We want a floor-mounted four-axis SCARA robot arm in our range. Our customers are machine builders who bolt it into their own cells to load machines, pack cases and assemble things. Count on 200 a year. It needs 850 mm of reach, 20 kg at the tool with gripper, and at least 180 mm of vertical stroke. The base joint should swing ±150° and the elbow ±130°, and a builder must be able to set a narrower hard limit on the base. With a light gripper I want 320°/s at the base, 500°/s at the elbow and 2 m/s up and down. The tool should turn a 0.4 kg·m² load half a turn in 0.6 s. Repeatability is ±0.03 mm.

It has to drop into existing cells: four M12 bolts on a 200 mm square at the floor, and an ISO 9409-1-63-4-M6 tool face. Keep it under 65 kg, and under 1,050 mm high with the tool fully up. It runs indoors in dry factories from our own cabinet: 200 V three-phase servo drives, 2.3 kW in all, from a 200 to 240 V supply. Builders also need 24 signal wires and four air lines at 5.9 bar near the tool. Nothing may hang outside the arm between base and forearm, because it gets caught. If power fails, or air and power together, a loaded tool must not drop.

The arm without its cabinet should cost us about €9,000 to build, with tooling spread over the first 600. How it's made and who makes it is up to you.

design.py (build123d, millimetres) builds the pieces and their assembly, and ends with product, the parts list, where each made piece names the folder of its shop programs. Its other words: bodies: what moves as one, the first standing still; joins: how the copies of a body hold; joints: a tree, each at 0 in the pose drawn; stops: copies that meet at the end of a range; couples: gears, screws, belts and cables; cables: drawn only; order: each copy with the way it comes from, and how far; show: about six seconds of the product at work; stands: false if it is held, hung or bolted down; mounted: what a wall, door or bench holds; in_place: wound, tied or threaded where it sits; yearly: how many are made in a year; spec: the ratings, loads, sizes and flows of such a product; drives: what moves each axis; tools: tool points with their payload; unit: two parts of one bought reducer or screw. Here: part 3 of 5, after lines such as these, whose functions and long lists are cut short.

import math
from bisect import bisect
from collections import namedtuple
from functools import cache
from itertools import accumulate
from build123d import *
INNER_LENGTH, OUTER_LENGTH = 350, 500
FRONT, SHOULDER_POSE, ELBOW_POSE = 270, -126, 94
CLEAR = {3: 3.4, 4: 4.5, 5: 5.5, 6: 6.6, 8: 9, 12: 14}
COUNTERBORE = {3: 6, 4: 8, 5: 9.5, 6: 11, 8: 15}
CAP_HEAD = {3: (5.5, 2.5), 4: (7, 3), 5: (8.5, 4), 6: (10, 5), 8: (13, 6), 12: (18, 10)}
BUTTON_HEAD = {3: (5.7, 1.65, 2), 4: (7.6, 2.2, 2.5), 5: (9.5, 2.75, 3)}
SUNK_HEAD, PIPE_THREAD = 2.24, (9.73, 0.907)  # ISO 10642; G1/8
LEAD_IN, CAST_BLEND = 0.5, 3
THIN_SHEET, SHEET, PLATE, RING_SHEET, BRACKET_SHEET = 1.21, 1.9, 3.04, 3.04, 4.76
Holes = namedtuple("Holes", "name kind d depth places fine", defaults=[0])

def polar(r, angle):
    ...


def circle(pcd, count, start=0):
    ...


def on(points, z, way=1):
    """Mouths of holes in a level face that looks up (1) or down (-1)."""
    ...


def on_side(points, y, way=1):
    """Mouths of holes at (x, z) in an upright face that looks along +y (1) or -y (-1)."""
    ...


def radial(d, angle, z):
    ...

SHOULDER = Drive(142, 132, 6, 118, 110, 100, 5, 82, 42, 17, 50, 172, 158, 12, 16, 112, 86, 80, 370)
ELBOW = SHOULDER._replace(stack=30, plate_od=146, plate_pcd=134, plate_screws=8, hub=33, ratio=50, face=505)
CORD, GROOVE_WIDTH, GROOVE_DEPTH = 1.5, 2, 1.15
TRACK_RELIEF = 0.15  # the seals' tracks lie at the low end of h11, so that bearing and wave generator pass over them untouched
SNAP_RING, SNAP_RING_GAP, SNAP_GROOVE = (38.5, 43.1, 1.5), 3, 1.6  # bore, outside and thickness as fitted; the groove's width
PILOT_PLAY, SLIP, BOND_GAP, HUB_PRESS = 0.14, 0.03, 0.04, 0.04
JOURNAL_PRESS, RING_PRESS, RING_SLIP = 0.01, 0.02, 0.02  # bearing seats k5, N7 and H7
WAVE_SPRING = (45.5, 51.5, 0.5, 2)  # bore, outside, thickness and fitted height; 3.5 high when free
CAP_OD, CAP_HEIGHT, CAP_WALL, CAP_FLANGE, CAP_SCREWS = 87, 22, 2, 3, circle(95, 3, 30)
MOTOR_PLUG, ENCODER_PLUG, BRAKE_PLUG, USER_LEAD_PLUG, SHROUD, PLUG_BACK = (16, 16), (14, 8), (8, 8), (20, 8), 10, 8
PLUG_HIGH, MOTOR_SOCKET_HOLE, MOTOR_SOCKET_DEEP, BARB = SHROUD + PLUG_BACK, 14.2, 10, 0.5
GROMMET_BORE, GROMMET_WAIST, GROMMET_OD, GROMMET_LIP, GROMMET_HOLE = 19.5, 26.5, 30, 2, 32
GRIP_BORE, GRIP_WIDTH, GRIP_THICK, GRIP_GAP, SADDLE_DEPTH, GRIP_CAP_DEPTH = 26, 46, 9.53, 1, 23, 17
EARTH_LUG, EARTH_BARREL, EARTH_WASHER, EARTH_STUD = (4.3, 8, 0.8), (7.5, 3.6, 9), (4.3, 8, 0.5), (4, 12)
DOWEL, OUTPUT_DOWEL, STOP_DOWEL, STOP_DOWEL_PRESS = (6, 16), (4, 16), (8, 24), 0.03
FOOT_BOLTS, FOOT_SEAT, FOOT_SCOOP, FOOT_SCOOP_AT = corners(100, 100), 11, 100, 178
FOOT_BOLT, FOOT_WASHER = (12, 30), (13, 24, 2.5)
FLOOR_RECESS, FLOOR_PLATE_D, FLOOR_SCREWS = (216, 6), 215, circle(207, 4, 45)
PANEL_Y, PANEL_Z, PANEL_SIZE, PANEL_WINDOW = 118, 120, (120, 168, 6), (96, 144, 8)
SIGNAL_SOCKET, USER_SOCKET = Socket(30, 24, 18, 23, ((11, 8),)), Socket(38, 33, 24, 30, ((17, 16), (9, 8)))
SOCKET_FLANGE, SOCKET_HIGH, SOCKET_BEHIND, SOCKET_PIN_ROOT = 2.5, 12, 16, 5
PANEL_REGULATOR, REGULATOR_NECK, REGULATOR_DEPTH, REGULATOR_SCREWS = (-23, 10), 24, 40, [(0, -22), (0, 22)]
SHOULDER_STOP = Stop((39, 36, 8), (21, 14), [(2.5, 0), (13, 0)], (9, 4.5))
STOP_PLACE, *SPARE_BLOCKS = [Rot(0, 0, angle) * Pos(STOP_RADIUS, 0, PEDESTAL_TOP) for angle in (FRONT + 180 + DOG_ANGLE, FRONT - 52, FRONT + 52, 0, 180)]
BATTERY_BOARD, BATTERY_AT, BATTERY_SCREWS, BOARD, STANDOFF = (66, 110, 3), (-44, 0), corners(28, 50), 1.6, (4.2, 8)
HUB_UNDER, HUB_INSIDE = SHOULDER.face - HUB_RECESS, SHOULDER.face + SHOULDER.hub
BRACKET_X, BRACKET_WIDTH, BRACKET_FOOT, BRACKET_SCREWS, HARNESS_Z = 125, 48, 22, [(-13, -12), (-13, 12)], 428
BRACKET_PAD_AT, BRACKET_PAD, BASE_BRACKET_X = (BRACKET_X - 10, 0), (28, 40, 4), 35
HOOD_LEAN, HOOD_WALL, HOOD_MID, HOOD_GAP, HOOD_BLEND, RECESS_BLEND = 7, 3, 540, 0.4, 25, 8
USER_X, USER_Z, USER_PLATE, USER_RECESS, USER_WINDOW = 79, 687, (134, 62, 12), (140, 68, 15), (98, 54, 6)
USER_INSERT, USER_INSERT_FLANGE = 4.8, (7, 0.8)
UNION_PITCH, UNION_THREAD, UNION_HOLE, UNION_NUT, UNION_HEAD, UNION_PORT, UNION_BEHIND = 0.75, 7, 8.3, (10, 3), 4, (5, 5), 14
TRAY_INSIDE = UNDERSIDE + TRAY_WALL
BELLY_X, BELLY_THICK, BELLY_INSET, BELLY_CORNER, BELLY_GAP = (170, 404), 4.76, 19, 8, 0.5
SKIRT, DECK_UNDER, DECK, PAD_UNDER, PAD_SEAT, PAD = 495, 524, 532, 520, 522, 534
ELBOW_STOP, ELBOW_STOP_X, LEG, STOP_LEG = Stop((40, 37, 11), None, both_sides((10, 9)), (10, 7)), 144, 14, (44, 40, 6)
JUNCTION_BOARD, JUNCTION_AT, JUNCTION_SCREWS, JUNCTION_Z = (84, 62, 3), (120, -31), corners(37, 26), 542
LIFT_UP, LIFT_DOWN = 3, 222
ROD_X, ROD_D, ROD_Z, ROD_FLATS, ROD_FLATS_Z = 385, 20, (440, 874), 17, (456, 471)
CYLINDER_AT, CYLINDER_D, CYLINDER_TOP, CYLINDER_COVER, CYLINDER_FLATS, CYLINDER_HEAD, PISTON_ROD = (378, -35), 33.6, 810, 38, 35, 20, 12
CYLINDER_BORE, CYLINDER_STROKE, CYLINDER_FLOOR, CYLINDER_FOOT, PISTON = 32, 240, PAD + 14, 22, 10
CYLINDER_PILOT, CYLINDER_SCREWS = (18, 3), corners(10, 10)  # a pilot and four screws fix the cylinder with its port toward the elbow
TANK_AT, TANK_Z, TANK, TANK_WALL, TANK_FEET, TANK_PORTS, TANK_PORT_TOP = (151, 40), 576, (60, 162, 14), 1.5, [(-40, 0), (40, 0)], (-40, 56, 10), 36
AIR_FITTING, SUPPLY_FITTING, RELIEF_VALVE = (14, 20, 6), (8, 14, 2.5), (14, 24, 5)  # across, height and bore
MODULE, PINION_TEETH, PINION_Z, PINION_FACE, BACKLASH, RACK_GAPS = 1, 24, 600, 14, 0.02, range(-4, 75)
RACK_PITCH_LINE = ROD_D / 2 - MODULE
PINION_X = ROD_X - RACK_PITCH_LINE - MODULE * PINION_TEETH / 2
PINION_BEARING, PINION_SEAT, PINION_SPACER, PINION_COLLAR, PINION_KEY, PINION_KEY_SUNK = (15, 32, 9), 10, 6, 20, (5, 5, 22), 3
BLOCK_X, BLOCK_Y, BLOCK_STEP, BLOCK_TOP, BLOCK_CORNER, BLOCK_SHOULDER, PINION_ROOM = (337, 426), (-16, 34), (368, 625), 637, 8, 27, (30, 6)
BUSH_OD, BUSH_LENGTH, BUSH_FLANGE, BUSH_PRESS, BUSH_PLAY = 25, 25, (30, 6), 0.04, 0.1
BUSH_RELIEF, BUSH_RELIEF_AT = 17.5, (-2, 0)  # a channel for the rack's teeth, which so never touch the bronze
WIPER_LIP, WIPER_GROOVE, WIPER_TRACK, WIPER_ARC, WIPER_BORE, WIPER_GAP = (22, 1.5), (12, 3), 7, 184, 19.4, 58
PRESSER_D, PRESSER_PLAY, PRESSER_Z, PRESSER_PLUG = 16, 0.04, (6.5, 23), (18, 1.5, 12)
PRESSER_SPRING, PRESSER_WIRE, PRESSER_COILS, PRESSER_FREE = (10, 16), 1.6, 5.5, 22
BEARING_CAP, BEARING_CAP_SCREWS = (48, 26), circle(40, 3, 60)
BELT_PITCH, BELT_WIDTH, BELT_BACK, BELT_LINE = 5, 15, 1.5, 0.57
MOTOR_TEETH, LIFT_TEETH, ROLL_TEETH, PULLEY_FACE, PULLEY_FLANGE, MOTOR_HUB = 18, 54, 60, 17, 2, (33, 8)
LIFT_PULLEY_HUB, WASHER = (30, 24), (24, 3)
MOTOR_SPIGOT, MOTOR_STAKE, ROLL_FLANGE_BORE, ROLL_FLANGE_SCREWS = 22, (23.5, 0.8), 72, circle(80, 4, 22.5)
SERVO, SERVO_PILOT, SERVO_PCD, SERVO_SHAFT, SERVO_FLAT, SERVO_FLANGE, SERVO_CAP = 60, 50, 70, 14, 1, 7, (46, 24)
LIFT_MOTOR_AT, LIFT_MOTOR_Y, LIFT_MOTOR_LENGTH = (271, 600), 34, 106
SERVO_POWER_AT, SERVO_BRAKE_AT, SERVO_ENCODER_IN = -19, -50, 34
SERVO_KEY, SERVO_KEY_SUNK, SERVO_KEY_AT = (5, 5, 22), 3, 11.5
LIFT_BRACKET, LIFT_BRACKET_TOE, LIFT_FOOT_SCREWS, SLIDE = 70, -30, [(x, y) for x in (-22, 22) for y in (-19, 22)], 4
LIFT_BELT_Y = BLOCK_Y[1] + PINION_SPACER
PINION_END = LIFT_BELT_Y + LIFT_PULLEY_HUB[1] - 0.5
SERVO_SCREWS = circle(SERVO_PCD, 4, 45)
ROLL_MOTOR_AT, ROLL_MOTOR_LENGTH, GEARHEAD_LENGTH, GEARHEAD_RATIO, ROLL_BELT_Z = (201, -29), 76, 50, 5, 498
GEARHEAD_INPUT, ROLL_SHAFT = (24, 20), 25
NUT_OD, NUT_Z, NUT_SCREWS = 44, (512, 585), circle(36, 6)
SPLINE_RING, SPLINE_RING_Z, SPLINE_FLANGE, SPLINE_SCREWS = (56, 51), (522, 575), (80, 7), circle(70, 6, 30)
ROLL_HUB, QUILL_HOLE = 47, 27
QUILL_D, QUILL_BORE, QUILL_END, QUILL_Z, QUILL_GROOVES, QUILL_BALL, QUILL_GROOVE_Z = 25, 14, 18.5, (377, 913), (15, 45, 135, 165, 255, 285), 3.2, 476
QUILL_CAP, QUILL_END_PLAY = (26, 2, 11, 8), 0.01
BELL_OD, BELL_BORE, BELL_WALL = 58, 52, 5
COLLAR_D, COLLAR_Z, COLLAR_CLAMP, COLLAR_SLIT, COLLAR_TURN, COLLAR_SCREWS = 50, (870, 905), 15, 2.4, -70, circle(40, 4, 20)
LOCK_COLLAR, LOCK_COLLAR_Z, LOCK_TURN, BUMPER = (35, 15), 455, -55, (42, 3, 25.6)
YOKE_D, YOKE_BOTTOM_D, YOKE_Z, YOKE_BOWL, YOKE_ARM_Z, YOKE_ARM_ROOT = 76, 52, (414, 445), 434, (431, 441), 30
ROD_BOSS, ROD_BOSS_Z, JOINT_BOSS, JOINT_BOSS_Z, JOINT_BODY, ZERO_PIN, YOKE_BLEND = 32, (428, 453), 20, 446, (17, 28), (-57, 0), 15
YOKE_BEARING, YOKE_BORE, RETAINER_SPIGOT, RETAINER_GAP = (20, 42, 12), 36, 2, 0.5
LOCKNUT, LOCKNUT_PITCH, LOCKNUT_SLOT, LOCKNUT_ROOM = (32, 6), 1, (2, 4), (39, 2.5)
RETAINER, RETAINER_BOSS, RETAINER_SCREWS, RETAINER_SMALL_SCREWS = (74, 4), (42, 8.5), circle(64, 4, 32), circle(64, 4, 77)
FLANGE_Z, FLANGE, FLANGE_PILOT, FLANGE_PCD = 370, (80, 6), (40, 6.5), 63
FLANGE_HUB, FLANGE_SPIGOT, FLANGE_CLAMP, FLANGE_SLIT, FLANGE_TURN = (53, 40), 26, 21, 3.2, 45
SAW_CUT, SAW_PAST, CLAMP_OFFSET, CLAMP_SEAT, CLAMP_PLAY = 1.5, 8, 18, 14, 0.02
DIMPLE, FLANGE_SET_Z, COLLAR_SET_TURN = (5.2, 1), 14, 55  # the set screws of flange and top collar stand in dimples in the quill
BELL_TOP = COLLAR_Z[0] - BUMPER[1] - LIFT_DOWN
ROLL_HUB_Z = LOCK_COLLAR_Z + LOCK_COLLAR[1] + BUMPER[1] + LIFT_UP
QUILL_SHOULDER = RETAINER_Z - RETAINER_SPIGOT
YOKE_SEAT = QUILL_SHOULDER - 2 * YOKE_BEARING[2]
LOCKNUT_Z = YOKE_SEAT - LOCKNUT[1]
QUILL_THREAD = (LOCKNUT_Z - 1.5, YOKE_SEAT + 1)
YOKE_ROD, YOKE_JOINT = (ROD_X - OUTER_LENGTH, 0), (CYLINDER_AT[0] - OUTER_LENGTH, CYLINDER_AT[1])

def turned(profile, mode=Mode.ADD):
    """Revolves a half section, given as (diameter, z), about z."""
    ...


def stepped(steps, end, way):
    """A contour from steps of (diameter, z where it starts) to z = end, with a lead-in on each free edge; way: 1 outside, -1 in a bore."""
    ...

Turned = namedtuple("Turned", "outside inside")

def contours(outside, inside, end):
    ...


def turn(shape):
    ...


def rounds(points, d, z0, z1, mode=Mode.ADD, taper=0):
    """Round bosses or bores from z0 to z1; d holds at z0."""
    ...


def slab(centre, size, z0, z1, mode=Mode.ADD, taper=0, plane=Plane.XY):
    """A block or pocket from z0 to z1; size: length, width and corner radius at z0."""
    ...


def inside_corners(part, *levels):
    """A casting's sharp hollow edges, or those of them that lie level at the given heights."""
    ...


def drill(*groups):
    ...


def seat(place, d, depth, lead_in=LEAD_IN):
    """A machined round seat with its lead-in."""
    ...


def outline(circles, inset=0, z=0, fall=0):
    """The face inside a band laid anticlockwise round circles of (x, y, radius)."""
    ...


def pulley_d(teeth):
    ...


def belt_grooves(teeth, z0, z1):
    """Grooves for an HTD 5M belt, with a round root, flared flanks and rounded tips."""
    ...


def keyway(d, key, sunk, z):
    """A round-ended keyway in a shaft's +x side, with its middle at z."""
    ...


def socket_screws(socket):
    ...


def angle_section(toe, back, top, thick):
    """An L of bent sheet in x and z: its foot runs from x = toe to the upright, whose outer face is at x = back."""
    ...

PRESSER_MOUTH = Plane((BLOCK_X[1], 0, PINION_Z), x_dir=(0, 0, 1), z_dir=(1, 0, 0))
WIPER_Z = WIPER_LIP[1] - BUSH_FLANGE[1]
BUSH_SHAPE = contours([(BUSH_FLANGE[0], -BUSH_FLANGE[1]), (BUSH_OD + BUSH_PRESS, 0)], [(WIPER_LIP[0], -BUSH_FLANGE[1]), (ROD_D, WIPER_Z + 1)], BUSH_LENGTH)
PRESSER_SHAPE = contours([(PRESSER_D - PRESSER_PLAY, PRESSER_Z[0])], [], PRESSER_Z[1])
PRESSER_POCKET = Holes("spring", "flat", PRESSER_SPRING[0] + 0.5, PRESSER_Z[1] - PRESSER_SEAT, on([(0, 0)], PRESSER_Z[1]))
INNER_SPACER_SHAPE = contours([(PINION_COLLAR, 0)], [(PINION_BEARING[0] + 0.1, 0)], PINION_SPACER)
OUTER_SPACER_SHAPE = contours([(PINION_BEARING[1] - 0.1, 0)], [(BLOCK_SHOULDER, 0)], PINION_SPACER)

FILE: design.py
WASHER_SHAPE = Turned(stepped([(WASHER[0], 0)], WASHER[1], 1), [(CLEAR[5], 0), (CLEAR[5], WASHER[1])])


def plain_turned(shape):
    with BuildPart() as piece:
        turn(shape)
    return piece.part


def wiper_groove():
    with BuildSketch() as groove:
        SlotArc(Edge.make_three_point_arc(*[polar(WIPER_TRACK, side * WIPER_ARC / 2) for side in (-1, 0, 1)]), WIPER_GROOVE[0])
    return groove.sketch


def make_rod_wiper():
    """Oiled felt, as cut: the rod presses it outward into its groove."""
    groove = wiper_groove()
    with BuildPart() as wiper:
        with BuildSketch():
            add(groove)
            Circle(WIPER_BORE / 2, mode=Mode.SUBTRACT)
            Polygon((0, 0), *[polar(BUSH_OD, 180 + side * WIPER_GAP) for side in (-1, 1)], align=None, mode=Mode.SUBTRACT)
        extrude(amount=WIPER_GROOVE[1], dir=(0, 0, 1))
    return wiper.part


def make_rod_bush():
    groove = wiper_groove()
    with BuildPart() as bush:
        turn(BUSH_SHAPE)
        extrude(Pos(0, 0, WIPER_Z) * groove, WIPER_GROOVE[1], dir=(0, 0, 1), mode=Mode.SUBTRACT)
        rounds([BUSH_RELIEF_AT], BUSH_RELIEF, -BUSH_FLANGE[1], BUSH_LENGTH, Mode.SUBTRACT)
    return bush.part


def make_rack_presser():
    """Its origin lies on the rack rod's axis, and its hollow face fits the rod."""
    with BuildPart() as presser:
        turn(PRESSER_SHAPE)
        Cylinder((ROD_D - BUSH_PLAY) / 2, 2 * PRESSER_D, rotation=(0, 90, 0), mode=Mode.SUBTRACT)
        drill(PRESSER_POCKET)
    return presser.part


def make_presser_spring():
    outer, fitted_length = PRESSER_SPRING
    with BuildPart() as spring:
        rounds([(0, 0)], outer, 0, fitted_length)
        rounds([(0, 0)], outer - 2 * PRESSER_WIRE, 0, fitted_length, Mode.SUBTRACT)
    return spring.part


def make_inner_spacer():
    return plain_turned(INNER_SPACER_SHAPE)


def make_outer_spacer():
    return plain_turned(OUTER_SPACER_SHAPE)


def make_pulley_washer():
    return plain_turned(WASHER_SHAPE)


def make_bearing_cap():
    with BuildPart() as cap:
        rounds([(0, 0)], BEARING_CAP[0], 0, PLATE)
        rounds([(0, 0)], BEARING_CAP[1], 0, PLATE, Mode.SUBTRACT)
        rounds(BEARING_CAP_SCREWS, CLEAR[3], 0, PLATE, Mode.SUBTRACT)
    return cap.part


PINION_SHAPE = contours([(MODULE * (PINION_TEETH + 2), -PINION_FACE / 2), (PINION_COLLAR, PINION_FACE / 2), (PINION_BEARING[0] + JOURNAL_PRESS, PINION_SEAT)], [], PINION_END)
PINION_HOLE = Holes("pulley screw", "tap", 5, 12, on([(0, 0)], PINION_END))
PINION_KEY_Z = PINION_END - 1.5 - PINION_KEY[2] / 2


def tooth_gap():
    """One involute gap of the pinion, about +x."""
    pitch, pressure = MODULE * PINION_TEETH / 2, math.radians(20)
    base, involute = pitch * math.cos(pressure), lambda a: math.tan(a) - a
    half = lambda r: math.degrees((math.pi * MODULE / 2 + BACKLASH) / (2 * pitch) - involute(pressure) + involute(math.acos(min(base / r, 1))))
    radii = [base + (pitch + 1.3 * MODULE - base) * k / 5 for k in range(6)]
    with BuildSketch() as gap:
        with BuildLine():
            flanks = [[polar(r, side * half(r)) for r in radii] for side in (1, -1)]
            roots = [polar(pitch - 1.25 * MODULE, side * half(base)) for side in (1, -1)]
            for flank in flanks:
                Spline(*flank)
            Polyline(flanks[0][0], *roots, flanks[1][0])
            Line(flanks[0][-1], flanks[1][-1])
        make_face()
    return gap.sketch


def make_pinion_shaft():
    gap = tooth_gap()
    with BuildPart() as pinion:
        turn(PINION_SHAPE)
        with BuildSketch():
            with PolarLocations(0, PINION_TEETH, 180 / PINION_TEETH):
                add(gap)
        extrude(amount=PINION_FACE / 2, both=True, mode=Mode.SUBTRACT)
        keyway(PINION_BEARING[0], PINION_KEY, PINION_KEY_SUNK, PINION_KEY_Z)
        drill(PINION_HOLE)
    return pinion.part


ROD_SHAPE = contours([(ROD_D - BUSH_PLAY, 0)], [], ROD_Z[1] - ROD_Z[0])
ROD_HOLE = Holes("yoke screw", "tap", 8, 17, on([(0, 0)], 0, -1))
RACK_Z = [PINION_Z - ROD_Z[0] + k * math.pi * MODULE for k in RACK_GAPS]


def make_rack_rod():
    slope = math.tan(math.radians(20))
    half = lambda height: math.pi * MODULE / 4 + height * slope
    with BuildPart() as rod:
        turn(ROD_SHAPE)
        with BuildSketch(Plane.XZ):
            with Locations(*[(-RACK_PITCH_LINE, z) for z in RACK_Z]):
                Polygon(*[(-h * MODULE, side * half(h * MODULE)) for h, side in ((1.1, 1), (1.1, -1), (-1.25, -1), (-1.25, 1))], align=None)
        extrude(amount=ROD_D, both=True, mode=Mode.SUBTRACT)
        # Spanner flats, to hold the rod square to the pinion while its screw is tightened
        for side in (1, -1):
            slab((0, side * (ROD_FLATS + ROD_D) / 2), (ROD_D, ROD_D), *(z - ROD_Z[0] for z in ROD_FLATS_Z), Mode.SUBTRACT)
        drill(ROD_HOLE)
    return rod.part


# The motor pulley's second flange is staked on; the blank has a longer spigot, of the same volume as the head.
SPIGOT_END = PULLEY_FACE + THIN_SHEET
MOTOR_PULLEY_STEPS, MOTOR_PULLEY_BORE = [(MOTOR_HUB[0], -MOTOR_HUB[1]), (pulley_d(MOTOR_TEETH), 0), (MOTOR_SPIGOT, PULLEY_FACE)], [(SERVO_SHAFT + SLIP, -MOTOR_HUB[1])]
MOTOR_PULLEY_SHAPE = contours([*MOTOR_PULLEY_STEPS, (MOTOR_STAKE[0], SPIGOT_END)], MOTOR_PULLEY_BORE, SPIGOT_END + MOTOR_STAKE[1])
MOTOR_PULLEY_BLANK = contours(MOTOR_PULLEY_STEPS, MOTOR_PULLEY_BORE, SPIGOT_END + 1)
SERVO_KEY_TOP = SERVO_SHAFT / 2 - SERVO_KEY_SUNK + SERVO_KEY[1]
MOTOR_KEYWAY = SERVO_KEY_TOP + 0.3
MOTOR_PULLEY_HOLES = Holes("set screw over the key", "tap through", 4, MOTOR_HUB[0] / 2 - SERVO_KEY_TOP, [radial(MOTOR_HUB[0], 0, -MOTOR_HUB[1] / 2)])


def make_motor_pulley(shape=MOTOR_PULLEY_SHAPE):
    with BuildPart() as pulley:
        turn(shape)
        belt_grooves(MOTOR_TEETH, 0, PULLEY_FACE)
        slab((MOTOR_KEYWAY / 2, 0), (MOTOR_KEYWAY, SERVO_KEY[0]), -MOTOR_HUB[1], shape.outside[-1][1], Mode.SUBTRACT)
        drill(MOTOR_PULLEY_HOLES)
    return pulley.part


def flat_ring(bore, od, screws=()):
    with BuildPart() as flange:
        rounds([(0, 0)], od, 0, THIN_SHEET)
        rounds([(0, 0)], bore, 0, THIN_SHEET, Mode.SUBTRACT)
        if screws:
            rounds(screws, CLEAR[3], 0, THIN_SHEET, Mode.SUBTRACT)
    return flange.part


def make_motor_pulley_flange():
    return flat_ring(MOTOR_SPIGOT + 0.2, MOTOR_HUB[0])


def make_roll_pulley_flange():
    """It is screwed on after the belt, which so passes between the pulley and the frame's skirt."""
    return flat_ring(ROLL_FLANGE_BORE, pulley_d(ROLL_TEETH) + 4, ROLL_FLANGE_SCREWS)


LIFT_PULLEY_SHAPE = contours([(pulley_d(LIFT_TEETH), 0), (LIFT_PULLEY_HUB[0], PULLEY_FACE)], [(PINION_BEARING[0] + JOURNAL_PRESS + SLIP, 0)], LIFT_PULLEY_HUB[1])
LIFT_PULLEY_HOLES = Holes("lightening holes", "through", 18, PULLEY_FACE, on(circle(52, 6, 30), PULLEY_FACE))
LIFT_KEYWAY = PINION_BEARING[0] / 2 - PINION_KEY_SUNK + PINION_KEY[1] + 0.3


def make_lift_pulley():
    """It has no flanges: the motor's pulley, close by, guides the belt."""
    with BuildPart() as pulley:
        turn(LIFT_PULLEY_SHAPE)
        belt_grooves(LIFT_TEETH, 0, PULLEY_FACE)
        slab((LIFT_KEYWAY / 2, 0), (LIFT_KEYWAY, PINION_KEY[0]), 0, LIFT_PULLEY_HUB[1], Mode.SUBTRACT)
        drill(LIFT_PULLEY_HOLES)
    return pulley.part


ROLL_HUB_END = ROLL_HUB_Z - ROLL_BELT_Z
ROLL_PULLEY_TOP = PULLEY_FACE + PULLEY_FLANGE
ROLL_PULLEY_SHAPE = contours([(ROLL_HUB, ROLL_HUB_END), (pulley_d(ROLL_TEETH), 0), (pulley_d(ROLL_TEETH) + 4, PULLEY_FACE)], [(QUILL_HOLE, ROLL_HUB_END), (NUT_OD + SLIP, NUT_Z[0] - ROLL_BELT_Z)], ROLL_PULLEY_TOP)
ROLL_SCREW_SEAT = NUT_Z[0] - 12
ROLL_PULLEY_HOLES = [Holes("screws", "through", CLEAR[3], 14, on(NUT_SCREWS, NUT_Z[0] - ROLL_BELT_Z)), Holes("screw heads", "flat", COUNTERBORE[3], ROLL_SCREW_SEAT - ROLL_HUB_Z, on(NUT_SCREWS, ROLL_HUB_END, -1)),
                     Holes("lightening holes", "through", 15, ROLL_PULLEY_TOP, on(circle(68, 8), ROLL_PULLEY_TOP)), Holes("flange screws", "tap", 3, 8, on(ROLL_FLANGE_SCREWS, 0, -1))]


def make_roll_pulley():
    with BuildPart() as pulley:
        turn(ROLL_PULLEY_SHAPE)
        belt_grooves(ROLL_TEETH, 0, PULLEY_FACE)
        drill(*ROLL_PULLEY_HOLES)
    return pulley.part


LIFT_AXIS = LIFT_MOTOR_AT[1] - PAD
LIFT_BACK, LIFT_BRACKET_TOP, LIFT_PILOT = LIFT_MOTOR_Y + BRACKET_SHEET, LIFT_AXIS + SERVO / 2 + 3, SERVO_PILOT + 0.3
LIFT_BRACKET_HOLES = [Holes("foot screws", "tap through", 4, BRACKET_SHEET, on([(y, x) for x, y in LIFT_FOOT_SCREWS], 0, -1)),
                      Holes("motor screws", "tap through", 4, BRACKET_SHEET, [Plane((LIFT_BACK, y, LIFT_AXIS + z), z_dir=(1, 0, 0)) for y, z in SERVO_SCREWS])]


def make_lift_bracket():
    with BuildPart() as bracket:
        extrude(angle_section(LIFT_BRACKET_TOE, LIFT_BACK, LIFT_BRACKET_TOP, BRACKET_SHEET), LIFT_BRACKET / 2, both=True)
        drill(Holes("motor pilot", "through", LIFT_PILOT, BRACKET_SHEET, [radial(2 * LIFT_BACK, 0, LIFT_AXIS)]), *LIFT_BRACKET_HOLES)
    return bracket.part


def belt(small, large):
    """An HTD 5M belt round two pulleys of (x, y, teeth)."""
    wheels = [(x, y, pulley_d(teeth) / 2) for x, y, teeth in (small, large)]
    with BuildPart() as band:
        extrude(outline(wheels, -BELT_BACK), BELT_WIDTH)
        extrude(outline(wheels), BELT_WIDTH, mode=Mode.SUBTRACT)
    return band.part


def servo_body(z0, z1):
    """A 60 mm square frame, its corners cut back for the screws."""
    with BuildSketch(Plane.XY.offset(z0)) as section:
        RectangleRounded(SERVO, SERVO, 4)
        with Locations(*circle(SERVO_PCD + 8, 4, 45)):
            Circle(9.5, mode=Mode.SUBTRACT)
    extrude(section.sketch, z1 - z0)


def servo_sockets(length, brake=False):
    """The sockets on a servo motor's -x side, by their sizes."""
    heights = {MOTOR_PLUG: SERVO_POWER_AT, ENCODER_PLUG: SERVO_ENCODER_IN - length, **({BRAKE_PLUG: SERVO_BRAKE_AT} if brake else {})}
    return {size: radial(SERVO, 180, z).location for size, z in heights.items()}


def make_servo(length, brake=False):
    """A servo motor's case: its flange is at z = 0, its body below, the encoder at the far end."""
    sockets = [place * shroud(size) for size, place in servo_sockets(length, brake).items()]
    with BuildPart() as case:
        slab((0, 0), (SERVO, SERVO, 4), -SERVO_FLANGE, 0)
        rounds(SERVO_SCREWS, CLEAR[4], -SERVO_FLANGE, 0, Mode.SUBTRACT)
        servo_body(SERVO_CAP[1] - length, -SERVO_FLANGE)
        rounds([(0, 0)], SERVO_CAP[0], -length, SERVO_CAP[1] - length)
        rounds([(0, 0)], SERVO_PILOT, 0, 3)
        rounds([(0, 0)], SERVO_SHAFT + 0.1, -40, 3, Mode.SUBTRACT)
        add(sockets)
    return case.part


def make_servo_shaft(inside, outside, key_at=None):
    """A shaft with a keyway whose middle is at key_at, or else with a flat."""
    with BuildPart() as shaft:
        turn(contours([(SERVO_SHAFT, -inside)], [], outside))
        if key_at:
            keyway(SERVO_SHAFT, SERVO_KEY, SERVO_KEY_SUNK, key_at)
        else:
            slab((SERVO_SHAFT / 2, 0), (2 * SERVO_FLAT, SERVO_SHAFT), 6, outside, Mode.SUBTRACT)
    return shaft.part


GEARHEAD_HOLES = [Holes("mounting screws", "tap through", 5, 12, on(SERVO_SCREWS, 0)), Holes("motor screws", "tap through", 4, 12, on(SERVO_SCREWS, -GEARHEAD_LENGTH, -1))]


def make_gearhead():
    with BuildPart() as case:
        slab((0, 0), (SERVO, SERVO, 4), -14, 0)
        rounds([(0, 0)], SERVO - 1, 14 - GEARHEAD_LENGTH, -14)
        slab((0, 0), (SERVO, SERVO, 4), -GEARHEAD_LENGTH, 14 - GEARHEAD_LENGTH)
        rounds([(0, 0)], SERVO_PILOT, 0, 3)
        rounds([(0, 0)], SERVO_PILOT + SLIP, -GEARHEAD_LENGTH, 4 - GEARHEAD_LENGTH, Mode.SUBTRACT)
        rounds([(0, 0)], SERVO_SHAFT + 0.1, -GEARHEAD_LENGTH, 3, Mode.SUBTRACT)
        rounds([(0, 0)], GEARHEAD_INPUT[0] + 0.1, -GEARHEAD_LENGTH, -GEARHEAD_INPUT[1], Mode.SUBTRACT)
        drill(*GEARHEAD_HOLES)
    return case.part


def make_gearhead_input():
    """The sun's hub, which takes the motor's flatted shaft."""
    with BuildPart() as hub:
        rounds([(0, 0)], GEARHEAD_INPUT[0], 6 - GEARHEAD_LENGTH, -GEARHEAD_INPUT[1] - 0.5)
        add(Pos(0, 0, -GEARHEAD_LENGTH) * make_servo_shaft(0, ROLL_SHAFT + 1), mode=Mode.SUBTRACT)
    return hub.part


# ---------------------------------------------------------------- quill, yoke and balancer


def spline_tracks(gap=0):
    return [polar(QUILL_D / 2 + 0.8 + gap, a) for a in QUILL_GROOVES]


def make_quill():
    with BuildPart() as quill:
        turn(contours([(QUILL_END - QUILL_END_PLAY, QUILL_Z[0]), (YOKE_BEARING[0] - QUILL_END_PLAY, QUILL_THREAD[0]), (QUILL_D, QUILL_SHOULDER)], [(QUILL_BORE, QUILL_Z[0])], QUILL_Z[1]))
        rounds(spline_tracks(), QUILL_BALL, QUILL_GROOVE_Z, QUILL_Z[1], Mode.SUBTRACT)
        drill(Holes("dimples", "flat", *DIMPLE, [radial(QUILL_END, FLANGE_TURN - 90, FLANGE_Z + FLANGE_SET_Z), radial(QUILL_D, COLLAR_TURN - COLLAR_SET_TURN, COLLAR_Z[0] + COLLAR_CLAMP / 2)]))
    return quill.part


NUT_HOLES = Holes("pulley screws", "tap through", 3, 10, on(NUT_SCREWS, NUT_Z[0], -1))


def nut_race(gap):
    return [(NUT_OD + gap + rise, z + dz) for z in (SPLINE_RING_Z[0] + 8, SPLINE_RING_Z[1] - 8) for rise, dz in ((0, -2), (-3, 0), (0, 2))]


def make_spline_nut():
    with BuildPart() as nut:
        turned([(QUILL_D + 0.1, NUT_Z[0]), (NUT_OD - 2 * LEAD_IN, NUT_Z[0]), (NUT_OD, NUT_Z[0] + LEAD_IN), *nut_race(0), (NUT_OD, NUT_Z[1]), (QUILL_D + 0.1, NUT_Z[1])])
        rounds(spline_tracks(), QUILL_BALL - 0.06, NUT_Z[0] + 12, NUT_Z[1] - 4)
        drill(NUT_HOLES)
    return nut.part


def make_spline_ring():
    (seat_d, top_d), (z0, z1), flange = SPLINE_RING, SPLINE_RING_Z, PAD + SPLINE_FLANGE[1]
    with BuildPart() as ring:
        turned([(NUT_OD + 0.1, z1), (top_d, z1), (top_d, flange), (SPLINE_FLANGE[0], flange), (SPLINE_FLANGE[0], PAD), (seat_d - 0.02, PAD), (seat_d - 0.02, z0), (NUT_OD + 0.1, z0), *nut_race(0.1)])
        rounds(SPLINE_SCREWS, CLEAR[5], PAD, flange, Mode.SUBTRACT)
    return ring.part


BELL_HEIGHT = BELL_TOP - PAD - SPLINE_FLANGE[1]
BELL_SHAPE = Turned(stepped([(SPLINE_FLANGE[0], 0), (BELL_OD, BELL_WALL)], BELL_HEIGHT, 1),
                    [(BELL_BORE + 2 * LEAD_IN, 0), (BELL_BORE, LEAD_IN), (BELL_BORE, BELL_HEIGHT - BELL_WALL), (QUILL_HOLE, BELL_HEIGHT - BELL_WALL), (QUILL_HOLE, BELL_HEIGHT - LEAD_IN), (QUILL_HOLE + 2 * LEAD_IN, BELL_HEIGHT)])
BELL_HOLES = Holes("screws", "through", CLEAR[5], BELL_WALL, on(SPLINE_SCREWS, 0, -1))


def make_stop_bell():
    with BuildPart() as bell:
        turn(BELL_SHAPE)
        drill(BELL_HOLES)
    return bell.part


@cache
def yoke_outside():
    arm = [(0, 0, YOKE_ARM_ROOT), (*YOKE_ROD, ROD_BOSS / 2 - 1), (*YOKE_JOINT, JOINT_BOSS / 2 + 1)]
    parting = YOKE_ARM_Z[1]
    with BuildPart() as yoke:
        with BuildSketch(Plane.XZ):
            with BuildLine():
                bottom, waist = (YOKE_BOTTOM_D / 2, YOKE_Z[0]), (YOKE_D / 2 - 0.3, YOKE_BOWL)
                Polyline(waist, (YOKE_D / 2, parting), (YOKE_D / 2 - 0.2, YOKE_Z[1]), (0, YOKE_Z[1]), (0, YOKE_Z[0]), bottom)
                RadiusArc(bottom, waist, -28)
            make_face()
        revolve(axis=Axis.Z)
        extrude(outline(arm, 0, parting), YOKE_ARM_Z[0] - parting, taper=2)
        fillet(inside_corners(yoke.part, YOKE_ARM_Z[0]), YOKE_BLEND)
        for z in ROD_BOSS_Z:
            rounds([YOKE_ROD], ROD_BOSS, parting, z, taper=2)
        rounds([YOKE_JOINT], JOINT_BOSS, parting, JOINT_BOSS_Z, taper=2)
        fillet(inside_corners(yoke.part, YOKE_ARM_Z[0]), CAST_BLEND)
    return yoke.part


YOKE_SEATS = [("bearing seat", (0, 0), YOKE_Z[1], YOKE_BEARING[1] + RING_SLIP, YOKE_Z[1] - YOKE_SEAT), ("rack rod seat", YOKE_ROD, ROD_BOSS_Z[1], ROD_D, ROD_BOSS_Z[1] - ROD_Z[0])]
YOKE_TOP_HOLES = [
    Holes("retainer screws", "tap", 4, 9, on(RETAINER_SCREWS, YOKE_Z[1])),
    Holes("small retainer screws", "tap", 3, 6.5, on(RETAINER_SMALL_SCREWS, YOKE_Z[1])),
    Holes("floating joint", "tap through", 8, JOINT_BOSS_Z - YOKE_ARM_Z[0], on([YOKE_JOINT], JOINT_BOSS_Z)),
    Holes("zero pin", "ream through", DOWEL[0], YOKE_ARM_Z[1] - YOKE_ARM_Z[0], on([ZERO_PIN], YOKE_ARM_Z[1])),
    Holes("rack rod screw", "through", CLEAR[8], ROD_Z[0] - ROD_BOSS_Z[0], on([YOKE_ROD], ROD_Z[0])),
]
YOKE_UNDER_HOLES = [Holes("rack rod screw head", "flat", COUNTERBORE[8], 7, on([YOKE_ROD], ROD_BOSS_Z[0], -1)), Holes("room for the locknut's socket", "flat", *LOCKNUT_ROOM, on([(0, 0)], YOKE_Z[0], -1))]


def make_yoke():
    with BuildPart() as yoke:
        add(yoke_outside())
        for _, centre, z, d, depth in YOKE_SEATS:
            seat(on([centre], z)[0], d, depth)
        rounds([(0, 0)], YOKE_BORE, YOKE_Z[0], YOKE_SEAT, Mode.SUBTRACT)
        drill(*YOKE_TOP_HOLES, *YOKE_UNDER_HOLES)
    return yoke.part


RETAINER_SHAPE = contours([(YOKE_BEARING[1] - 0.1, -RETAINER_SPIGOT), (RETAINER[0], 0), (RETAINER_BOSS[0], RETAINER[1])], [(YOKE_BORE, -RETAINER_SPIGOT), (QUILL_HOLE, 0)], RETAINER_BOSS[1])
RETAINER_HOLES = [Holes("screws", "through", CLEAR[m], RETAINER[1], on(points, 0, -1)) for m, points in ((4, RETAINER_SCREWS), (3, RETAINER_SMALL_SCREWS))]


def make_retainer():
    with BuildPart() as retainer:
        turn(RETAINER_SHAPE)
        drill(*RETAINER_HOLES)
    return retainer.part


LOCK_SHAPE = contours([(LOCK_COLLAR[0], 0)], [(QUILL_D + 0.05, 0)], LOCK_COLLAR[1])
LOCK_HOLES = Holes("set screws", "tap through", 5, 7, [radial(LOCK_COLLAR[0], a, LOCK_COLLAR[1] / 2) for a in (0, -70)])


def make_lock_collar():
    with BuildPart() as collar:
        turn(LOCK_SHAPE)
        drill(LOCK_HOLES)
    return collar.part


def make_bumper():
    with BuildPart() as bumper:
        rounds([(0, 0)], BUMPER[0], 0, BUMPER[1])
        rounds([(0, 0)], BUMPER[2], 0, BUMPER[1], Mode.SUBTRACT)
    return bumper.part


def clamp_holes(m, z, hub):
    """A screw across a hub's slit: its head sits on the -y side, its thread on the +y side."""
    place = lambda y: on_side([(CLAMP_OFFSET, z)], y, -1)
    return [Holes("clamp screw head", "flat", COUNTERBORE[m], hub / 2 - CLAMP_SEAT, place(-hub / 2)), Holes("clamp screw", "through", CLEAR[m], CLAMP_SEAT, place(-CLAMP_SEAT)), Holes("clamp screw thread", "tap through", m, hub / 2 - 3, place(0))]


def clamp_slits(hub, z, top, slit):
    """A saw cut across the hub at z, and a slit from there to its top."""
    slab((hub / 2 - SAW_PAST / 2, 0), (hub + SAW_PAST, 2 * hub), z, z + SAW_CUT, Mode.SUBTRACT)
    with BuildSketch(Plane.YZ) as section:
        with Locations((0, z + slit / 2 + hub / 2)):
            SlotCenterToCenter(hub, slit, rotation=90)
    extrude(section.sketch, hub, mode=Mode.SUBTRACT)


FLANGE_TOP = LOCKNUT_Z - FLANGE_Z
FLANGE_SHAPE = contours([(FLANGE[0], 0), (FLANGE_HUB[0], FLANGE[1]), (FLANGE_SPIGOT, FLANGE_HUB[1])], [(FLANGE_PILOT[0], 0), (QUILL_END + CLAMP_PLAY, FLANGE_PILOT[1]), (YOKE_BEARING[0] + 0.5, QUILL_THREAD[0] - FLANGE_Z - 0.5)], FLANGE_TOP)
FLANGE_FACE_HOLES = [Holes("tool screws", "tap through", 6, FLANGE[1], on(circle(FLANGE_PCD, 4, 45), 0, -1)), Holes("tool dowel", "ream through", 6, FLANGE[1], on([(FLANGE_PCD / 2, 0)], 0, -1))]
FLANGE_SIDE_HOLES = [*clamp_holes(6, FLANGE_CLAMP + 10.5, FLANGE_HUB[0]), Holes("set screw", "tap through", 5, FLANGE_HUB[0] / 2 - 8, [radial(FLANGE_HUB[0], -90, FLANGE_SET_Z)])]


def make_tool_flange():
    with BuildPart() as flange:
        turn(FLANGE_SHAPE)
        clamp_slits(FLANGE_HUB[0], FLANGE_CLAMP, FLANGE_TOP, FLANGE_SLIT)
        drill(*FLANGE_FACE_HOLES, *FLANGE_SIDE_HOLES)
    return flange.part


# The top collar is built upside down, its clamp uppermost like the flange's.
COLLAR_HEIGHT = COLLAR_Z[1] - COLLAR_Z[0]
COLLAR_CUT = COLLAR_HEIGHT - COLLAR_CLAMP - SAW_CUT
COLLAR_SHAPE = contours([(COLLAR_D, 0)], [(QUILL_D + CLAMP_PLAY, 0)], COLLAR_HEIGHT)
COLLAR_FACE_HOLES = Holes("hose bracket screws", "tap", 3, 7, on(COLLAR_SCREWS, 0, -1))
COLLAR_SIDE_HOLES = clamp_holes(5, COLLAR_HEIGHT - COLLAR_CLAMP / 2, COLLAR_D)
COLLAR_SET_HOLE = Holes("set screw", "tap through", 5, COLLAR_D / 2 - 10, [radial(COLLAR_D, COLLAR_SET_TURN, COLLAR_HEIGHT - COLLAR_CLAMP / 2)])


def make_top_collar():
    with BuildPart() as collar:
        turn(COLLAR_SHAPE)
        clamp_slits(COLLAR_D, COLLAR_CUT, COLLAR_HEIGHT, COLLAR_SLIT)
        drill(COLLAR_FACE_HOLES, *COLLAR_SIDE_HOLES, COLLAR_SET_HOLE)
    return collar.part


def make_collar_plate():
    return flat_ring(QUILL_HOLE, COLLAR_D, COLLAR_SCREWS)


QUILL_CAP_SHAPE = contours([(QUILL_BORE - BOND_GAP, -QUILL_CAP[3]), (QUILL_CAP[0], 0)], [(QUILL_CAP[2], -QUILL_CAP[3])], QUILL_CAP[1])


def make_quill_cap():
    return plain_turned(QUILL_CAP_SHAPE)


# The piston's spare stroke is shared between both ends, so that the lift's bumpers are always met first.
CYLINDER_ROOF, SPARE_STROKE = CYLINDER_FLOOR + PISTON + CYLINDER_STROKE, (CYLINDER_STROKE - LIFT_UP - LIFT_DOWN) / 2
PISTON_END, PISTON_TOP = JOINT_BOSS_Z + JOINT_BODY[1], CYLINDER_ROOF - LIFT_UP - SPARE_STROKE
CYLINDER_PORT = Holes("air port", "tap through", PIPE_THREAD[0], 10, [radial(CYLINDER_FLATS, 180, PAD + 8)], PIPE_THREAD[1])
CYLINDER_HOLES = Holes("mounting screws", "tap", 5, 10, on(CYLINDER_SCREWS, PAD, -1))
BREATHERS = Holes("ports", "tap through", 5, 10, [radial(CYLINDER_FLATS, angle, CYLINDER_ROOF + 4) for angle in (0, 90)])
TANK_HOLES = [Holes("feet", "tap", 5, 9.5, on(TANK_FEET, PAD - TANK_Z, -1)), Holes("supply", "tap through", 5, 10, on([(TANK_PORTS[0], 0)], TANK_PORT_TOP)),
              Holes("outlet and relief valve", "tap through", PIPE_THREAD[0], 10, on([(x, 0) for x in TANK_PORTS[1:]], TANK_PORT_TOP), PIPE_THREAD[1])]


def cylinder_cover(z0, z1):
    with BuildSketch(Plane.XY.offset(z0)) as section:
        Circle(CYLINDER_COVER / 2)
        Rectangle(CYLINDER_FLATS, CYLINDER_FLATS, mode=Mode.INTERSECT)
    extrude(section.sketch, z1 - z0)


def make_cylinder_tube():
    head, pilot, gland, room = CYLINDER_TOP - CYLINDER_HEAD, PAD - CYLINDER_PILOT[1], PISTON_ROD + 0.1, 20
    with BuildPart() as tube:
        turn(contours([(CYLINDER_PILOT[0] - PILOT_PLAY, pilot), (CYLINDER_D, PAD)], [], head))
        cylinder_cover(PAD, PAD + CYLINDER_FOOT)
        turned([(0, pilot), (gland, pilot), (gland, PAD + 3), (room, PAD + 3), (room, CYLINDER_FLOOR), (CYLINDER_BORE, CYLINDER_FLOOR), (CYLINDER_BORE, head), (0, head)], Mode.SUBTRACT)
        drill(CYLINDER_PORT, CYLINDER_HOLES)
    return tube.part


def make_cylinder_head():
    start = CYLINDER_TOP - CYLINDER_HEAD
    with BuildPart() as head:
        cylinder_cover(start, CYLINDER_TOP)
        chamfer(head.faces().sort_by(Axis.Z)[-1].edges(), LEAD_IN)
        rounds([(0, 0)], CYLINDER_BORE, start, CYLINDER_ROOF, Mode.SUBTRACT)
        rounds([(0, 0)], 20, CYLINDER_ROOF, CYLINDER_ROOF + 7, Mode.SUBTRACT)
        drill(BREATHERS)
    return head.part

def make_piston_rod():
    piston, under = CYLINDER_BORE - 0.1, PISTON_TOP - PISTON
    with BuildPart() as rod:
        turned([(0, PISTON_END - 9), (8, PISTON_END - 9), (8, PISTON_END), (PISTON_ROD, PISTON_END), (PISTON_ROD, under), (piston, under), (piston, PISTON_TOP), (0, PISTON_TOP)])
    return rod.part


def tank_body(wall=0):
    d, long, corner = TANK
    with BuildPart() as body:
        Cylinder(d / 2 - wall, long - 2 * wall, rotation=(0, 90, 0))
        fillet(body.edges().filter_by(GeomType.CIRCLE), corner - wall)
    return body.part


def make_air_tank():
    outside, inside = tank_body(), tank_body(TANK_WALL)
    with BuildPart() as tank:
        add(outside)
        rounds(TANK_FEET, 14, PAD - TANK_Z, 0)
        rounds([(x, 0) for x in TANK_PORTS], 16, 0, TANK_PORT_TOP)
        add(inside, mode=Mode.SUBTRACT)
        drill(*TANK_HOLES)
    return tank.part


def make_floating_joint():
    d, high = JOINT_BODY
    with BuildPart() as joint:
        turned([(0, -12), (8, -12), (8, 0), (11, 0), (11, 4), (d, 5), (d, high - 9), (12, high - 6), (11, high), (8, high), (8, high - 11), (0, high - 11)])
    return joint.part


# ---------------------------------------------------------------- standard and bought parts


def hexagon(across, z0, z1, mode=Mode.ADD):
    with BuildSketch(Plane.XY.offset(z0)) as section:
        RegularPolygon(across / 2, 6, major_radius=False)
    extrude(section.sketch, z1 - z0, mode=mode)


def shank(m, length):
    return [(0, -length), (0.8 * m, -length), (m, 0.1 * m - length), (m, 0)]


@cache
def cap_screw(m, length):
    d, key = CAP_HEAD[m]
    with BuildPart() as screw:
        turned([*shank(m, length), (d, 0), (d, 0.9 * m), (d - 0.2 * m, m), (0, m)])
        hexagon(key, 0.45 * m, m, Mode.SUBTRACT)
    return screw.part


@cache
def button_screw(m, length):
    d, high, key = BUTTON_HEAD[m]
    with BuildPart() as screw:
        turned([*shank(m, length), (d, 0), (d, 0.15 * high), (0.9 * d, 0.45 * high), (0.68 * d, 0.8 * high), (0.42 * d, high), (0, high)])
        hexagon(key, 0.3 * high, high, Mode.SUBTRACT)
    return screw.part


@cache
def sunk_screw(m, length):
    with BuildPart() as screw:
        turned([*shank(m, length)[:-1], (m, -0.62 * m), (SUNK_HEAD * m, 0), (0, 0)])
        hexagon(BUTTON_HEAD[m][2], -0.5 * m, 0, Mode.SUBTRACT)
    return screw.part


@cache
def set_screw(m, length):
    with BuildPart() as screw:
        turned([*shank(m, length), (0, 0)])
        hexagon(m / 2, -0.4 * length, 0, Mode.SUBTRACT)
    return screw.part


def hex_bolt(m, length, across, high):
    with BuildPart() as bolt:
        turned([*shank(m, length), (0, 0)])
        hexagon(across, 0, high)
    return bolt.part


def nut(m, across, high):
    with BuildPart() as hexed:
        hexagon(across, 0, high)
        rounds([(0, 0)], m, 0, high, Mode.SUBTRACT)
    return hexed.part


def make_earth_nut():
    with BuildPart() as locked:
        add(nut(4, 7, 3.2))
        turned([(4, 3.2), (6.6, 3.2), (5.6, 5), (4, 5)])
    return locked.part


def make_earth_stud():
    """Self-clinching: its head lies flush in the plate's outer face, at z = 0."""
    d, long = EARTH_STUD
    with BuildPart() as stud:
        turned([(0, 0), (d, 0), (d, long - 0.5), (d - 1, long), (0, long)])
    return stud.part


def make_locknut():
    d, high = LOCKNUT
    with BuildPart() as slotted:
        turned([(YOKE_BEARING[0], 0), (d, 0), (d, high - 1.5), (FLANGE_SPIGOT, high), (YOKE_BEARING[0], high)])
        with BuildSketch():
            with PolarLocations(d / 2, 4):
                Rectangle(2 * LOCKNUT_SLOT[0], LOCKNUT_SLOT[1])
        extrude(amount=high, mode=Mode.SUBTRACT)
    return slotted.part


@cache
def ring(bore, od, high):
    with BuildPart() as plain:
        turned([(bore, 0), (od, 0), (od, high), (bore, high)])
        chamfer(plain.edges().filter_by(GeomType.CIRCLE), min(0.3, (od - bore) / 10, high / 4))
    return plain.part


def bearing_ring(seat_d, bore, od, high, gap):
    track, edge = bore + 0.32 * (od - bore) + gap, math.copysign(0.6, gap - 0.1)
    with BuildPart() as race_ring:
        turned([(seat_d - edge, 0), (seat_d, 0.3), (seat_d, high - 0.3), (seat_d - edge, high), (track, high), (track, 0.7 * high), (track - 0.12 * (od - bore), high / 2), (track, 0.3 * high), (track, 0)])
    return race_ring.part


def inner_race(bore, od, high):
    return bearing_ring(bore, bore, od, high, 0)


def outer_race(bore, od, high):
    return bearing_ring(od, bore, od, high, 0.2)


@cache
def dowel(d, length):
    return plain_turned(contours([(d, 0)], [], length))


def make_insert(m, size):
    d, long = size
    with BuildPart() as insert:
        turned([(m, 0), (d, 0), (d, -long), (m, -long)])
    return insert.part


def make_flanged_insert():
    """It is pressed into the upper cover from inside, so that the screw draws its flange against the wall."""
    d, thick = USER_INSERT_FLANGE
    with BuildPart() as insert:
        turned([(3, -HOOD_WALL), (USER_INSERT, -HOOD_WALL), (USER_INSERT, 0), (d, 0), (d, thick), (3, thick)])
    return insert.part


def make_wave_spring():
    """A gapped ring of four waves, as fitted."""
    bore, od, thick, high = WAVE_SPRING
    with BuildPart() as spring:
        for angle in range(0, 360, 15):
            with BuildSketch(Plane.XZ.rotated((0, 0, angle))):
                with Locations(((bore + od) / 4, high / 2 + polar((high - thick) / 2, 4 * angle)[0])):
                    Rectangle((od - bore) / 2, thick)
        loft(ruled=True)
    return spring.part


def make_snap_ring():
    bore, od, thick = SNAP_RING
    with BuildPart() as snap:
        turned([(bore, 0), (od, 0), (od, thick), (bore, thick)])
        slab((od / 2, 0), (od, SNAP_RING_GAP), 0, thick, Mode.SUBTRACT)
    return snap.part


def make_sealing_cap():
    d, high = PINION_ROOM
    with BuildPart() as cap:
        turned([(0, 0), (d, 0), (d, 1 - high), (d - 1, -high), (d - 4, -high), (d - 4, -2), (0, -2)])
    return cap.part


def make_screw_plug():
    d, _, long = PRESSER_PLUG
    with BuildPart() as plug:
        turned([(0, -long), (d - 2, -long), (d, 1 - long), (d, 0), (d + 5, 0), (d + 5, 4), (0, 4)])
        hexagon(8, -3.5, 4, Mode.SUBTRACT)
    return plug.part


def make_grease_nipple():
    with BuildPart() as nipple:
        turned([(2, -5.5), (6, -5.5), (6, 0), (4.8, 3), (4.8, 6), (6.5, 7.5), (4, 10), (0, 10), (0, 8), (2, 8)])
        hexagon(7, 0, 3)
        rounds([(0, 0)], 2, 0, 3, Mode.SUBTRACT)
    return nipple.part


def o_ring(bore):
    with BuildPart() as seal:
        Torus((bore + CORD) / 2, CORD / 2)
    return seal.part


def lip_seal(shaft, od, high):
    """Its closed back is at z = 0; its lip looks toward +z, where the grease must be."""
    bore = shaft - TRACK_RELIEF
    with BuildPart() as seal:
        turned([(od, 0), (od, high), (od - 2, high), (od - 2, 1.2), (bore + 3, 1.2), (bore + 2, high - 0.5), (bore, high - 0.5), (bore, high - 1.5), (bore + 1.5, 0)])
    return seal.part


def key(size):
    with BuildPart() as bar:
        with BuildSketch(Plane.YZ):
            SlotOverall(size[2], size[0], rotation=90)
        extrude(amount=size[1])
    return bar.part


def grommet():
    """A split rubber grommet, as moulded: its clamp and the lines in it are both a tight fit."""
    low, high = -GROMMET_LIP, GRIP_THICK + GROMMET_LIP
    with BuildPart() as rubber:
        turned([(GROMMET_BORE, low), (GROMMET_OD, low), (GROMMET_OD, 0), (GROMMET_WAIST, 0), (GROMMET_WAIST, GRIP_THICK), (GROMMET_OD, GRIP_THICK), (GROMMET_OD, high), (GROMMET_BORE, high)])
    return rubber.part


def make_earth_lug():
    """A ring terminal whose barrel stands upright beside the screw."""
    (bore, od, thick), (reach, barrel, high) = EARTH_LUG, EARTH_BARREL
    with BuildPart() as lug:
        rounds([(0, 0)], od, 0, thick)
        slab((reach / 2, 0), (reach, barrel - 1), 0, thick)
        rounds([(reach, 0)], barrel, 0, high)
        rounds([(0, 0)], bore, 0, thick, Mode.SUBTRACT)
    return lug.part


def keyed(size, z0, z1, mode, play=0):
    """A plug's nose or its socket's hollow, with one corner cut off as the key."""
    x, y = (side / 2 - 1 - play for side in size)
    with BuildSketch(Plane.XY.offset(z0)) as section:
        Polygon((-x, -y), (x - 2, -y), (x, 2 - y), (x, y), (-x, y), align=None)
    extrude(section.sketch, z1 - z0, mode=mode)


def catch(profile, wide, plane=Plane.YZ):
    with BuildSketch(plane) as section:
        Polygon(*profile, align=None)
    extrude(section.sketch, wide / 2, both=True)


@cache
def shroud(size):
    """The socket for a lead's plug, standing on z = 0, with the catch for the plug's latch on its +y side."""
    wall = size[1] / 2
    with BuildPart() as socket:
        slab((0, 0), size, 0, SHROUD)
        keyed(size, 1, SHROUD, Mode.SUBTRACT)
        catch([(wall, SHROUD - 3), (wall + BARB, SHROUD - 3), (wall, SHROUD - 1.5)], 3)
    return socket.part


@cache
def lead_plug(size):
    """A keyed plug with a latch, as it sits in its socket."""
    wall, hook = size[1] / 2, SHROUD - 3.05
    arm, back = wall + BARB + 0.1, wall + BARB + 1
    with BuildPart() as plug:
        keyed(size, 1.5, SHROUD, Mode.ADD, 0.1)
        slab((0, 0), size, SHROUD, PLUG_HIGH)
        catch([(wall, PLUG_HIGH), (wall, PLUG_HIGH - 2), (arm, PLUG_HIGH - 2), (arm, hook), (wall + 0.05, hook), (arm, hook - 1.5), (back, hook - 1.5), (back, PLUG_HIGH)], 3)
    return plug.part


def make_motor_socket():
    """It is crimped to the stator's leads and snaps into the encoder cover by two ears."""
    half, deep, top = MOTOR_SOCKET_HOLE / 2 - 0.1, MOTOR_SOCKET_DEEP, shroud(MOTOR_PLUG)
    with BuildPart() as socket:
        add(top)
        slab((0, 0), (2 * half - 3, 2 * half), -deep, 0)
        slab((0, 0), (2 * half, 2 * half), 0.2 - CAP_WALL, 0)
        for side in (1, -1):
            ear = [(half - 1.5, -deep), (half, -deep), (half, -5), (half + BARB, -CAP_WALL - 0.05), (half - 0.8, -CAP_WALL - 0.05), (half - 0.8, 1.5 - deep), (half - 1.5, 1.5 - deep)]
            catch([(side * x, z) for x, z in ear], 4, Plane.XZ)
    return socket.part


USER_LEAD_SOCKET = Pos(0, 0, -SOCKET_BEHIND) * Rot(180, 0, 0)


@cache
def panel_socket(socket):
    """A round panel socket with a square flange, which lies on z = 0; the user sockets take the harness's plug behind."""
    behind = [USER_LEAD_SOCKET * shroud(USER_LEAD_PLUG)] if socket is USER_SOCKET else []
    pins = [p for pcd, count in socket.pins for p in circle(pcd, count)]
    floor = SOCKET_PIN_ROOT - (socket.sleeve[1] if socket.sleeve else 0)
    with BuildPart() as shell:
        slab((0, 0), (socket.flange, socket.flange, 4), 0, SOCKET_FLANGE)
        rounds(socket_screws(socket), CLEAR[3], 0, SOCKET_FLANGE, Mode.SUBTRACT)
        rounds([(0, 0)], socket.body, -SOCKET_BEHIND, 0)
        rounds([(0, 0)], socket.collar, SOCKET_FLANGE, SOCKET_HIGH)
        rounds([(0, 0)], socket.body, floor, SOCKET_HIGH, Mode.SUBTRACT)
        if socket.sleeve:
            rounds(pins, socket.sleeve[0], floor, SOCKET_PIN_ROOT)
        rounds(pins, socket.pin_d, SOCKET_PIN_ROOT, SOCKET_HIGH - 1)
        if behind:
            add(behind)
    return shell.part


def make_plug_cap():
    collar, high, grip, bore = USER_SOCKET.collar, SOCKET_HIGH, USER_SOCKET.body + 0.6, USER_SOCKET.body - 4
    with BuildPart() as cap:
        turned([(bore, high - 5), (grip, high - 5), (grip, high), (collar, high), (collar, high + 1), (collar - 3, high + 2.5), (0, high + 3), (0, high), (bore, high)])
    return cap.part


def make_air_union():
    """An M5 port outside for the user's fitting, and a barb inside for 6 x 4 tube."""
    port, deep = UNION_PORT
    with BuildPart() as union:
        hexagon(UNION_NUT[0], 0, UNION_HEAD)
        turned([(0, 0), (8, 0), (8, -UNION_THREAD), (4, -UNION_THREAD), (4, 3 - UNION_BEHIND), (4.9, 3 - UNION_BEHIND), (3.8, -UNION_BEHIND), (0, -UNION_BEHIND)])
        rounds([(0, 0)], 3, -UNION_BEHIND, 0, Mode.SUBTRACT)
        rounds([(0, 0)], port, UNION_HEAD - deep, UNION_HEAD, Mode.SUBTRACT)
    return union.part


def make_breather():
    with BuildPart() as breather:
        turned([(0, -4), (5, -4), (5, 0), (8, 0), (8, 1.5), (3.5, 1.5), (3.5, 0), (0, 0)])
    return breather.part


def air_fitting(size, thread, long):
    d, high, bore = size
    with BuildPart() as fitting:
        turned([(bore, -long), (thread, -long), (thread, 0), (d, 0), (d, high), (bore, high)])
    return fitting.part


def make_relief_valve():
    across, high, bore = RELIEF_VALVE
    with BuildPart() as valve:
        hexagon(across, 0, high / 4)
        turned([(0, -5), (PIPE_THREAD[0], -5), (PIPE_THREAD[0], 0), (across - 1, 0), (across - 1, high - 1), (across - 3, high), (0, high)])
        rounds([(0, 0)], bore, -5, high / 4, Mode.SUBTRACT)
    return valve.part


def make_button():
    with BuildPart() as button:
        turned([(0, -SOCKET_BEHIND), (6.5, -SOCKET_BEHIND), (6.5, -UNION_THREAD), (8, -UNION_THREAD), (8, 0), (10, 0), (10, 2), (8, 5), (4, 7), (0, 7)])
    return button.part


REGULATOR_HOLES = Holes("screws", "tap through", 4, 10, on(REGULATOR_SCREWS, 0))


def make_regulator():
    """The balancer's regulator, with check valve and pressure switch behind the plate, and gauge and knob in front."""
    with BuildPart() as regulator:
        slab((0, 0), (36, 56, 3), -REGULATOR_DEPTH, 0)
        turned([(0, 0), (REGULATOR_NECK, 0), (REGULATOR_NECK, 24), (REGULATOR_NECK - 3, 26), (REGULATOR_NECK - 5, 26), (REGULATOR_NECK - 5, 25), (0, 25)])
        drill(REGULATOR_HOLES)
    return regulator.part


# ---------------------------------------------------------------- assembly

# The face of the bench that the foot lies on; the foot bolts reach down into the bench as far as z = 0.
BENCH = Pos(0, 0, FOOT_BOLT[1] - FOOT_WASHER[2] - FOOT_SEAT)
INNER = BENCH * Rot(0, 0, FRONT + SHOULDER_POSE)
OUTER = INNER * Pos(INNER_LENGTH, 0, 0) * Rot(0, 0, ELBOW_POSE)
NOSE = OUTER * Pos(OUTER_LENGTH, 0, 0)
QUILL = Pos(NOSE.position)
FLIP = Rot(180, 0, 0)
DRIVE_AT = {SHOULDER: BENCH * Pos(0, 0, SHOULDER.face) * FLIP, ELBOW: OUTER * Pos(0, 0, ELBOW.face)}
OUTPUT_AT = {SHOULDER: INNER * Pos(0, 0, SHOULDER.face) * FLIP, ELBOW: INNER * Pos(INNER_LENGTH, 0, ELBOW.face)}
PANEL = BENCH * Plane((0, PANEL_Y, PANEL_Z), x_dir=(-1, 0, 0), z_dir=(0, 1, 0)).location
USER = OUTER * Pos(USER_X, 0, USER_Z)
FLOOR = BENCH * Pos(0, 0, FLOOR_RECESS[1] - SHEET)
BATTERY = FLOOR * Pos(*BATTERY_AT, STANDOFF[1])
JUNCTION = OUTER * Pos(*JUNCTION_AT, JUNCTION_Z)
STOPS = [(BENCH * STOP_PLACE, SHOULDER_STOP), (OUTER * Pos(ELBOW_STOP_X, 0, TRAY_INSIDE) * FLIP, ELBOW_STOP)]
BRACKETS = [INNER * Pos(BRACKET_X, 0, HUB_INSIDE), FLOOR * Pos(BASE_BRACKET_X, 0, SHEET)]
BELLY = OUTER * Pos(0, 0, TRAY_INSIDE - BELLY_THICK)
PRESSER = OUTER * PRESSER_MOUTH.offset(ROD_X - BLOCK_X[1]).location
PINION = OUTER * on_side([(PINION_X, PINION_Z)], 0)[0].location
LIFT_MOTOR = OUTER * on_side([LIFT_MOTOR_AT], LIFT_MOTOR_Y)[0].location
GEARHEAD = OUTER * Pos(*ROLL_MOTOR_AT, PAD) * FLIP
ROLL_MOTOR = GEARHEAD * Pos(0, 0, -GEARHEAD_LENGTH)
CYLINDER = OUTER * Pos(*CYLINDER_AT)
TANK_PLACE, LIFT_CASE, ROLL_PULLEY = OUTER * Pos(*TANK_AT, TANK_Z), LIFT_MOTOR * Rot(0, 0, 90), QUILL * Pos(0, 0, ROLL_BELT_Z)
AIR_PORTS = [CYLINDER * CYLINDER_PORT.places[0].location, TANK_PLACE * TANK_HOLES[2].places[0].location]
SUPPLY_PORT, RELIEF_PORT = TANK_PLACE * TANK_HOLES[1].places[0].location, TANK_PLACE * TANK_HOLES[2].places[1].location
BUSHES = on([(ROD_X, 0)], PAD) + on([(ROD_X, 0)], BLOCK_TOP, -1)
PULLEYS = [OUTER * on_side([LIFT_MOTOR_AT], LIFT_BELT_Y + PULLEY_FACE, -1)[0].location, OUTER * Pos(*ROLL_MOTOR_AT, ROLL_BELT_Z + PULLEY_FACE) * FLIP]
TOOL = QUILL * Pos(0, 0, FLANGE_Z) * Rot(0, 0, FLANGE_TURN)
COLLAR = QUILL * Pos(0, 0, COLLAR_Z[1]) * Rot(0, 0, COLLAR_TURN) * FLIP
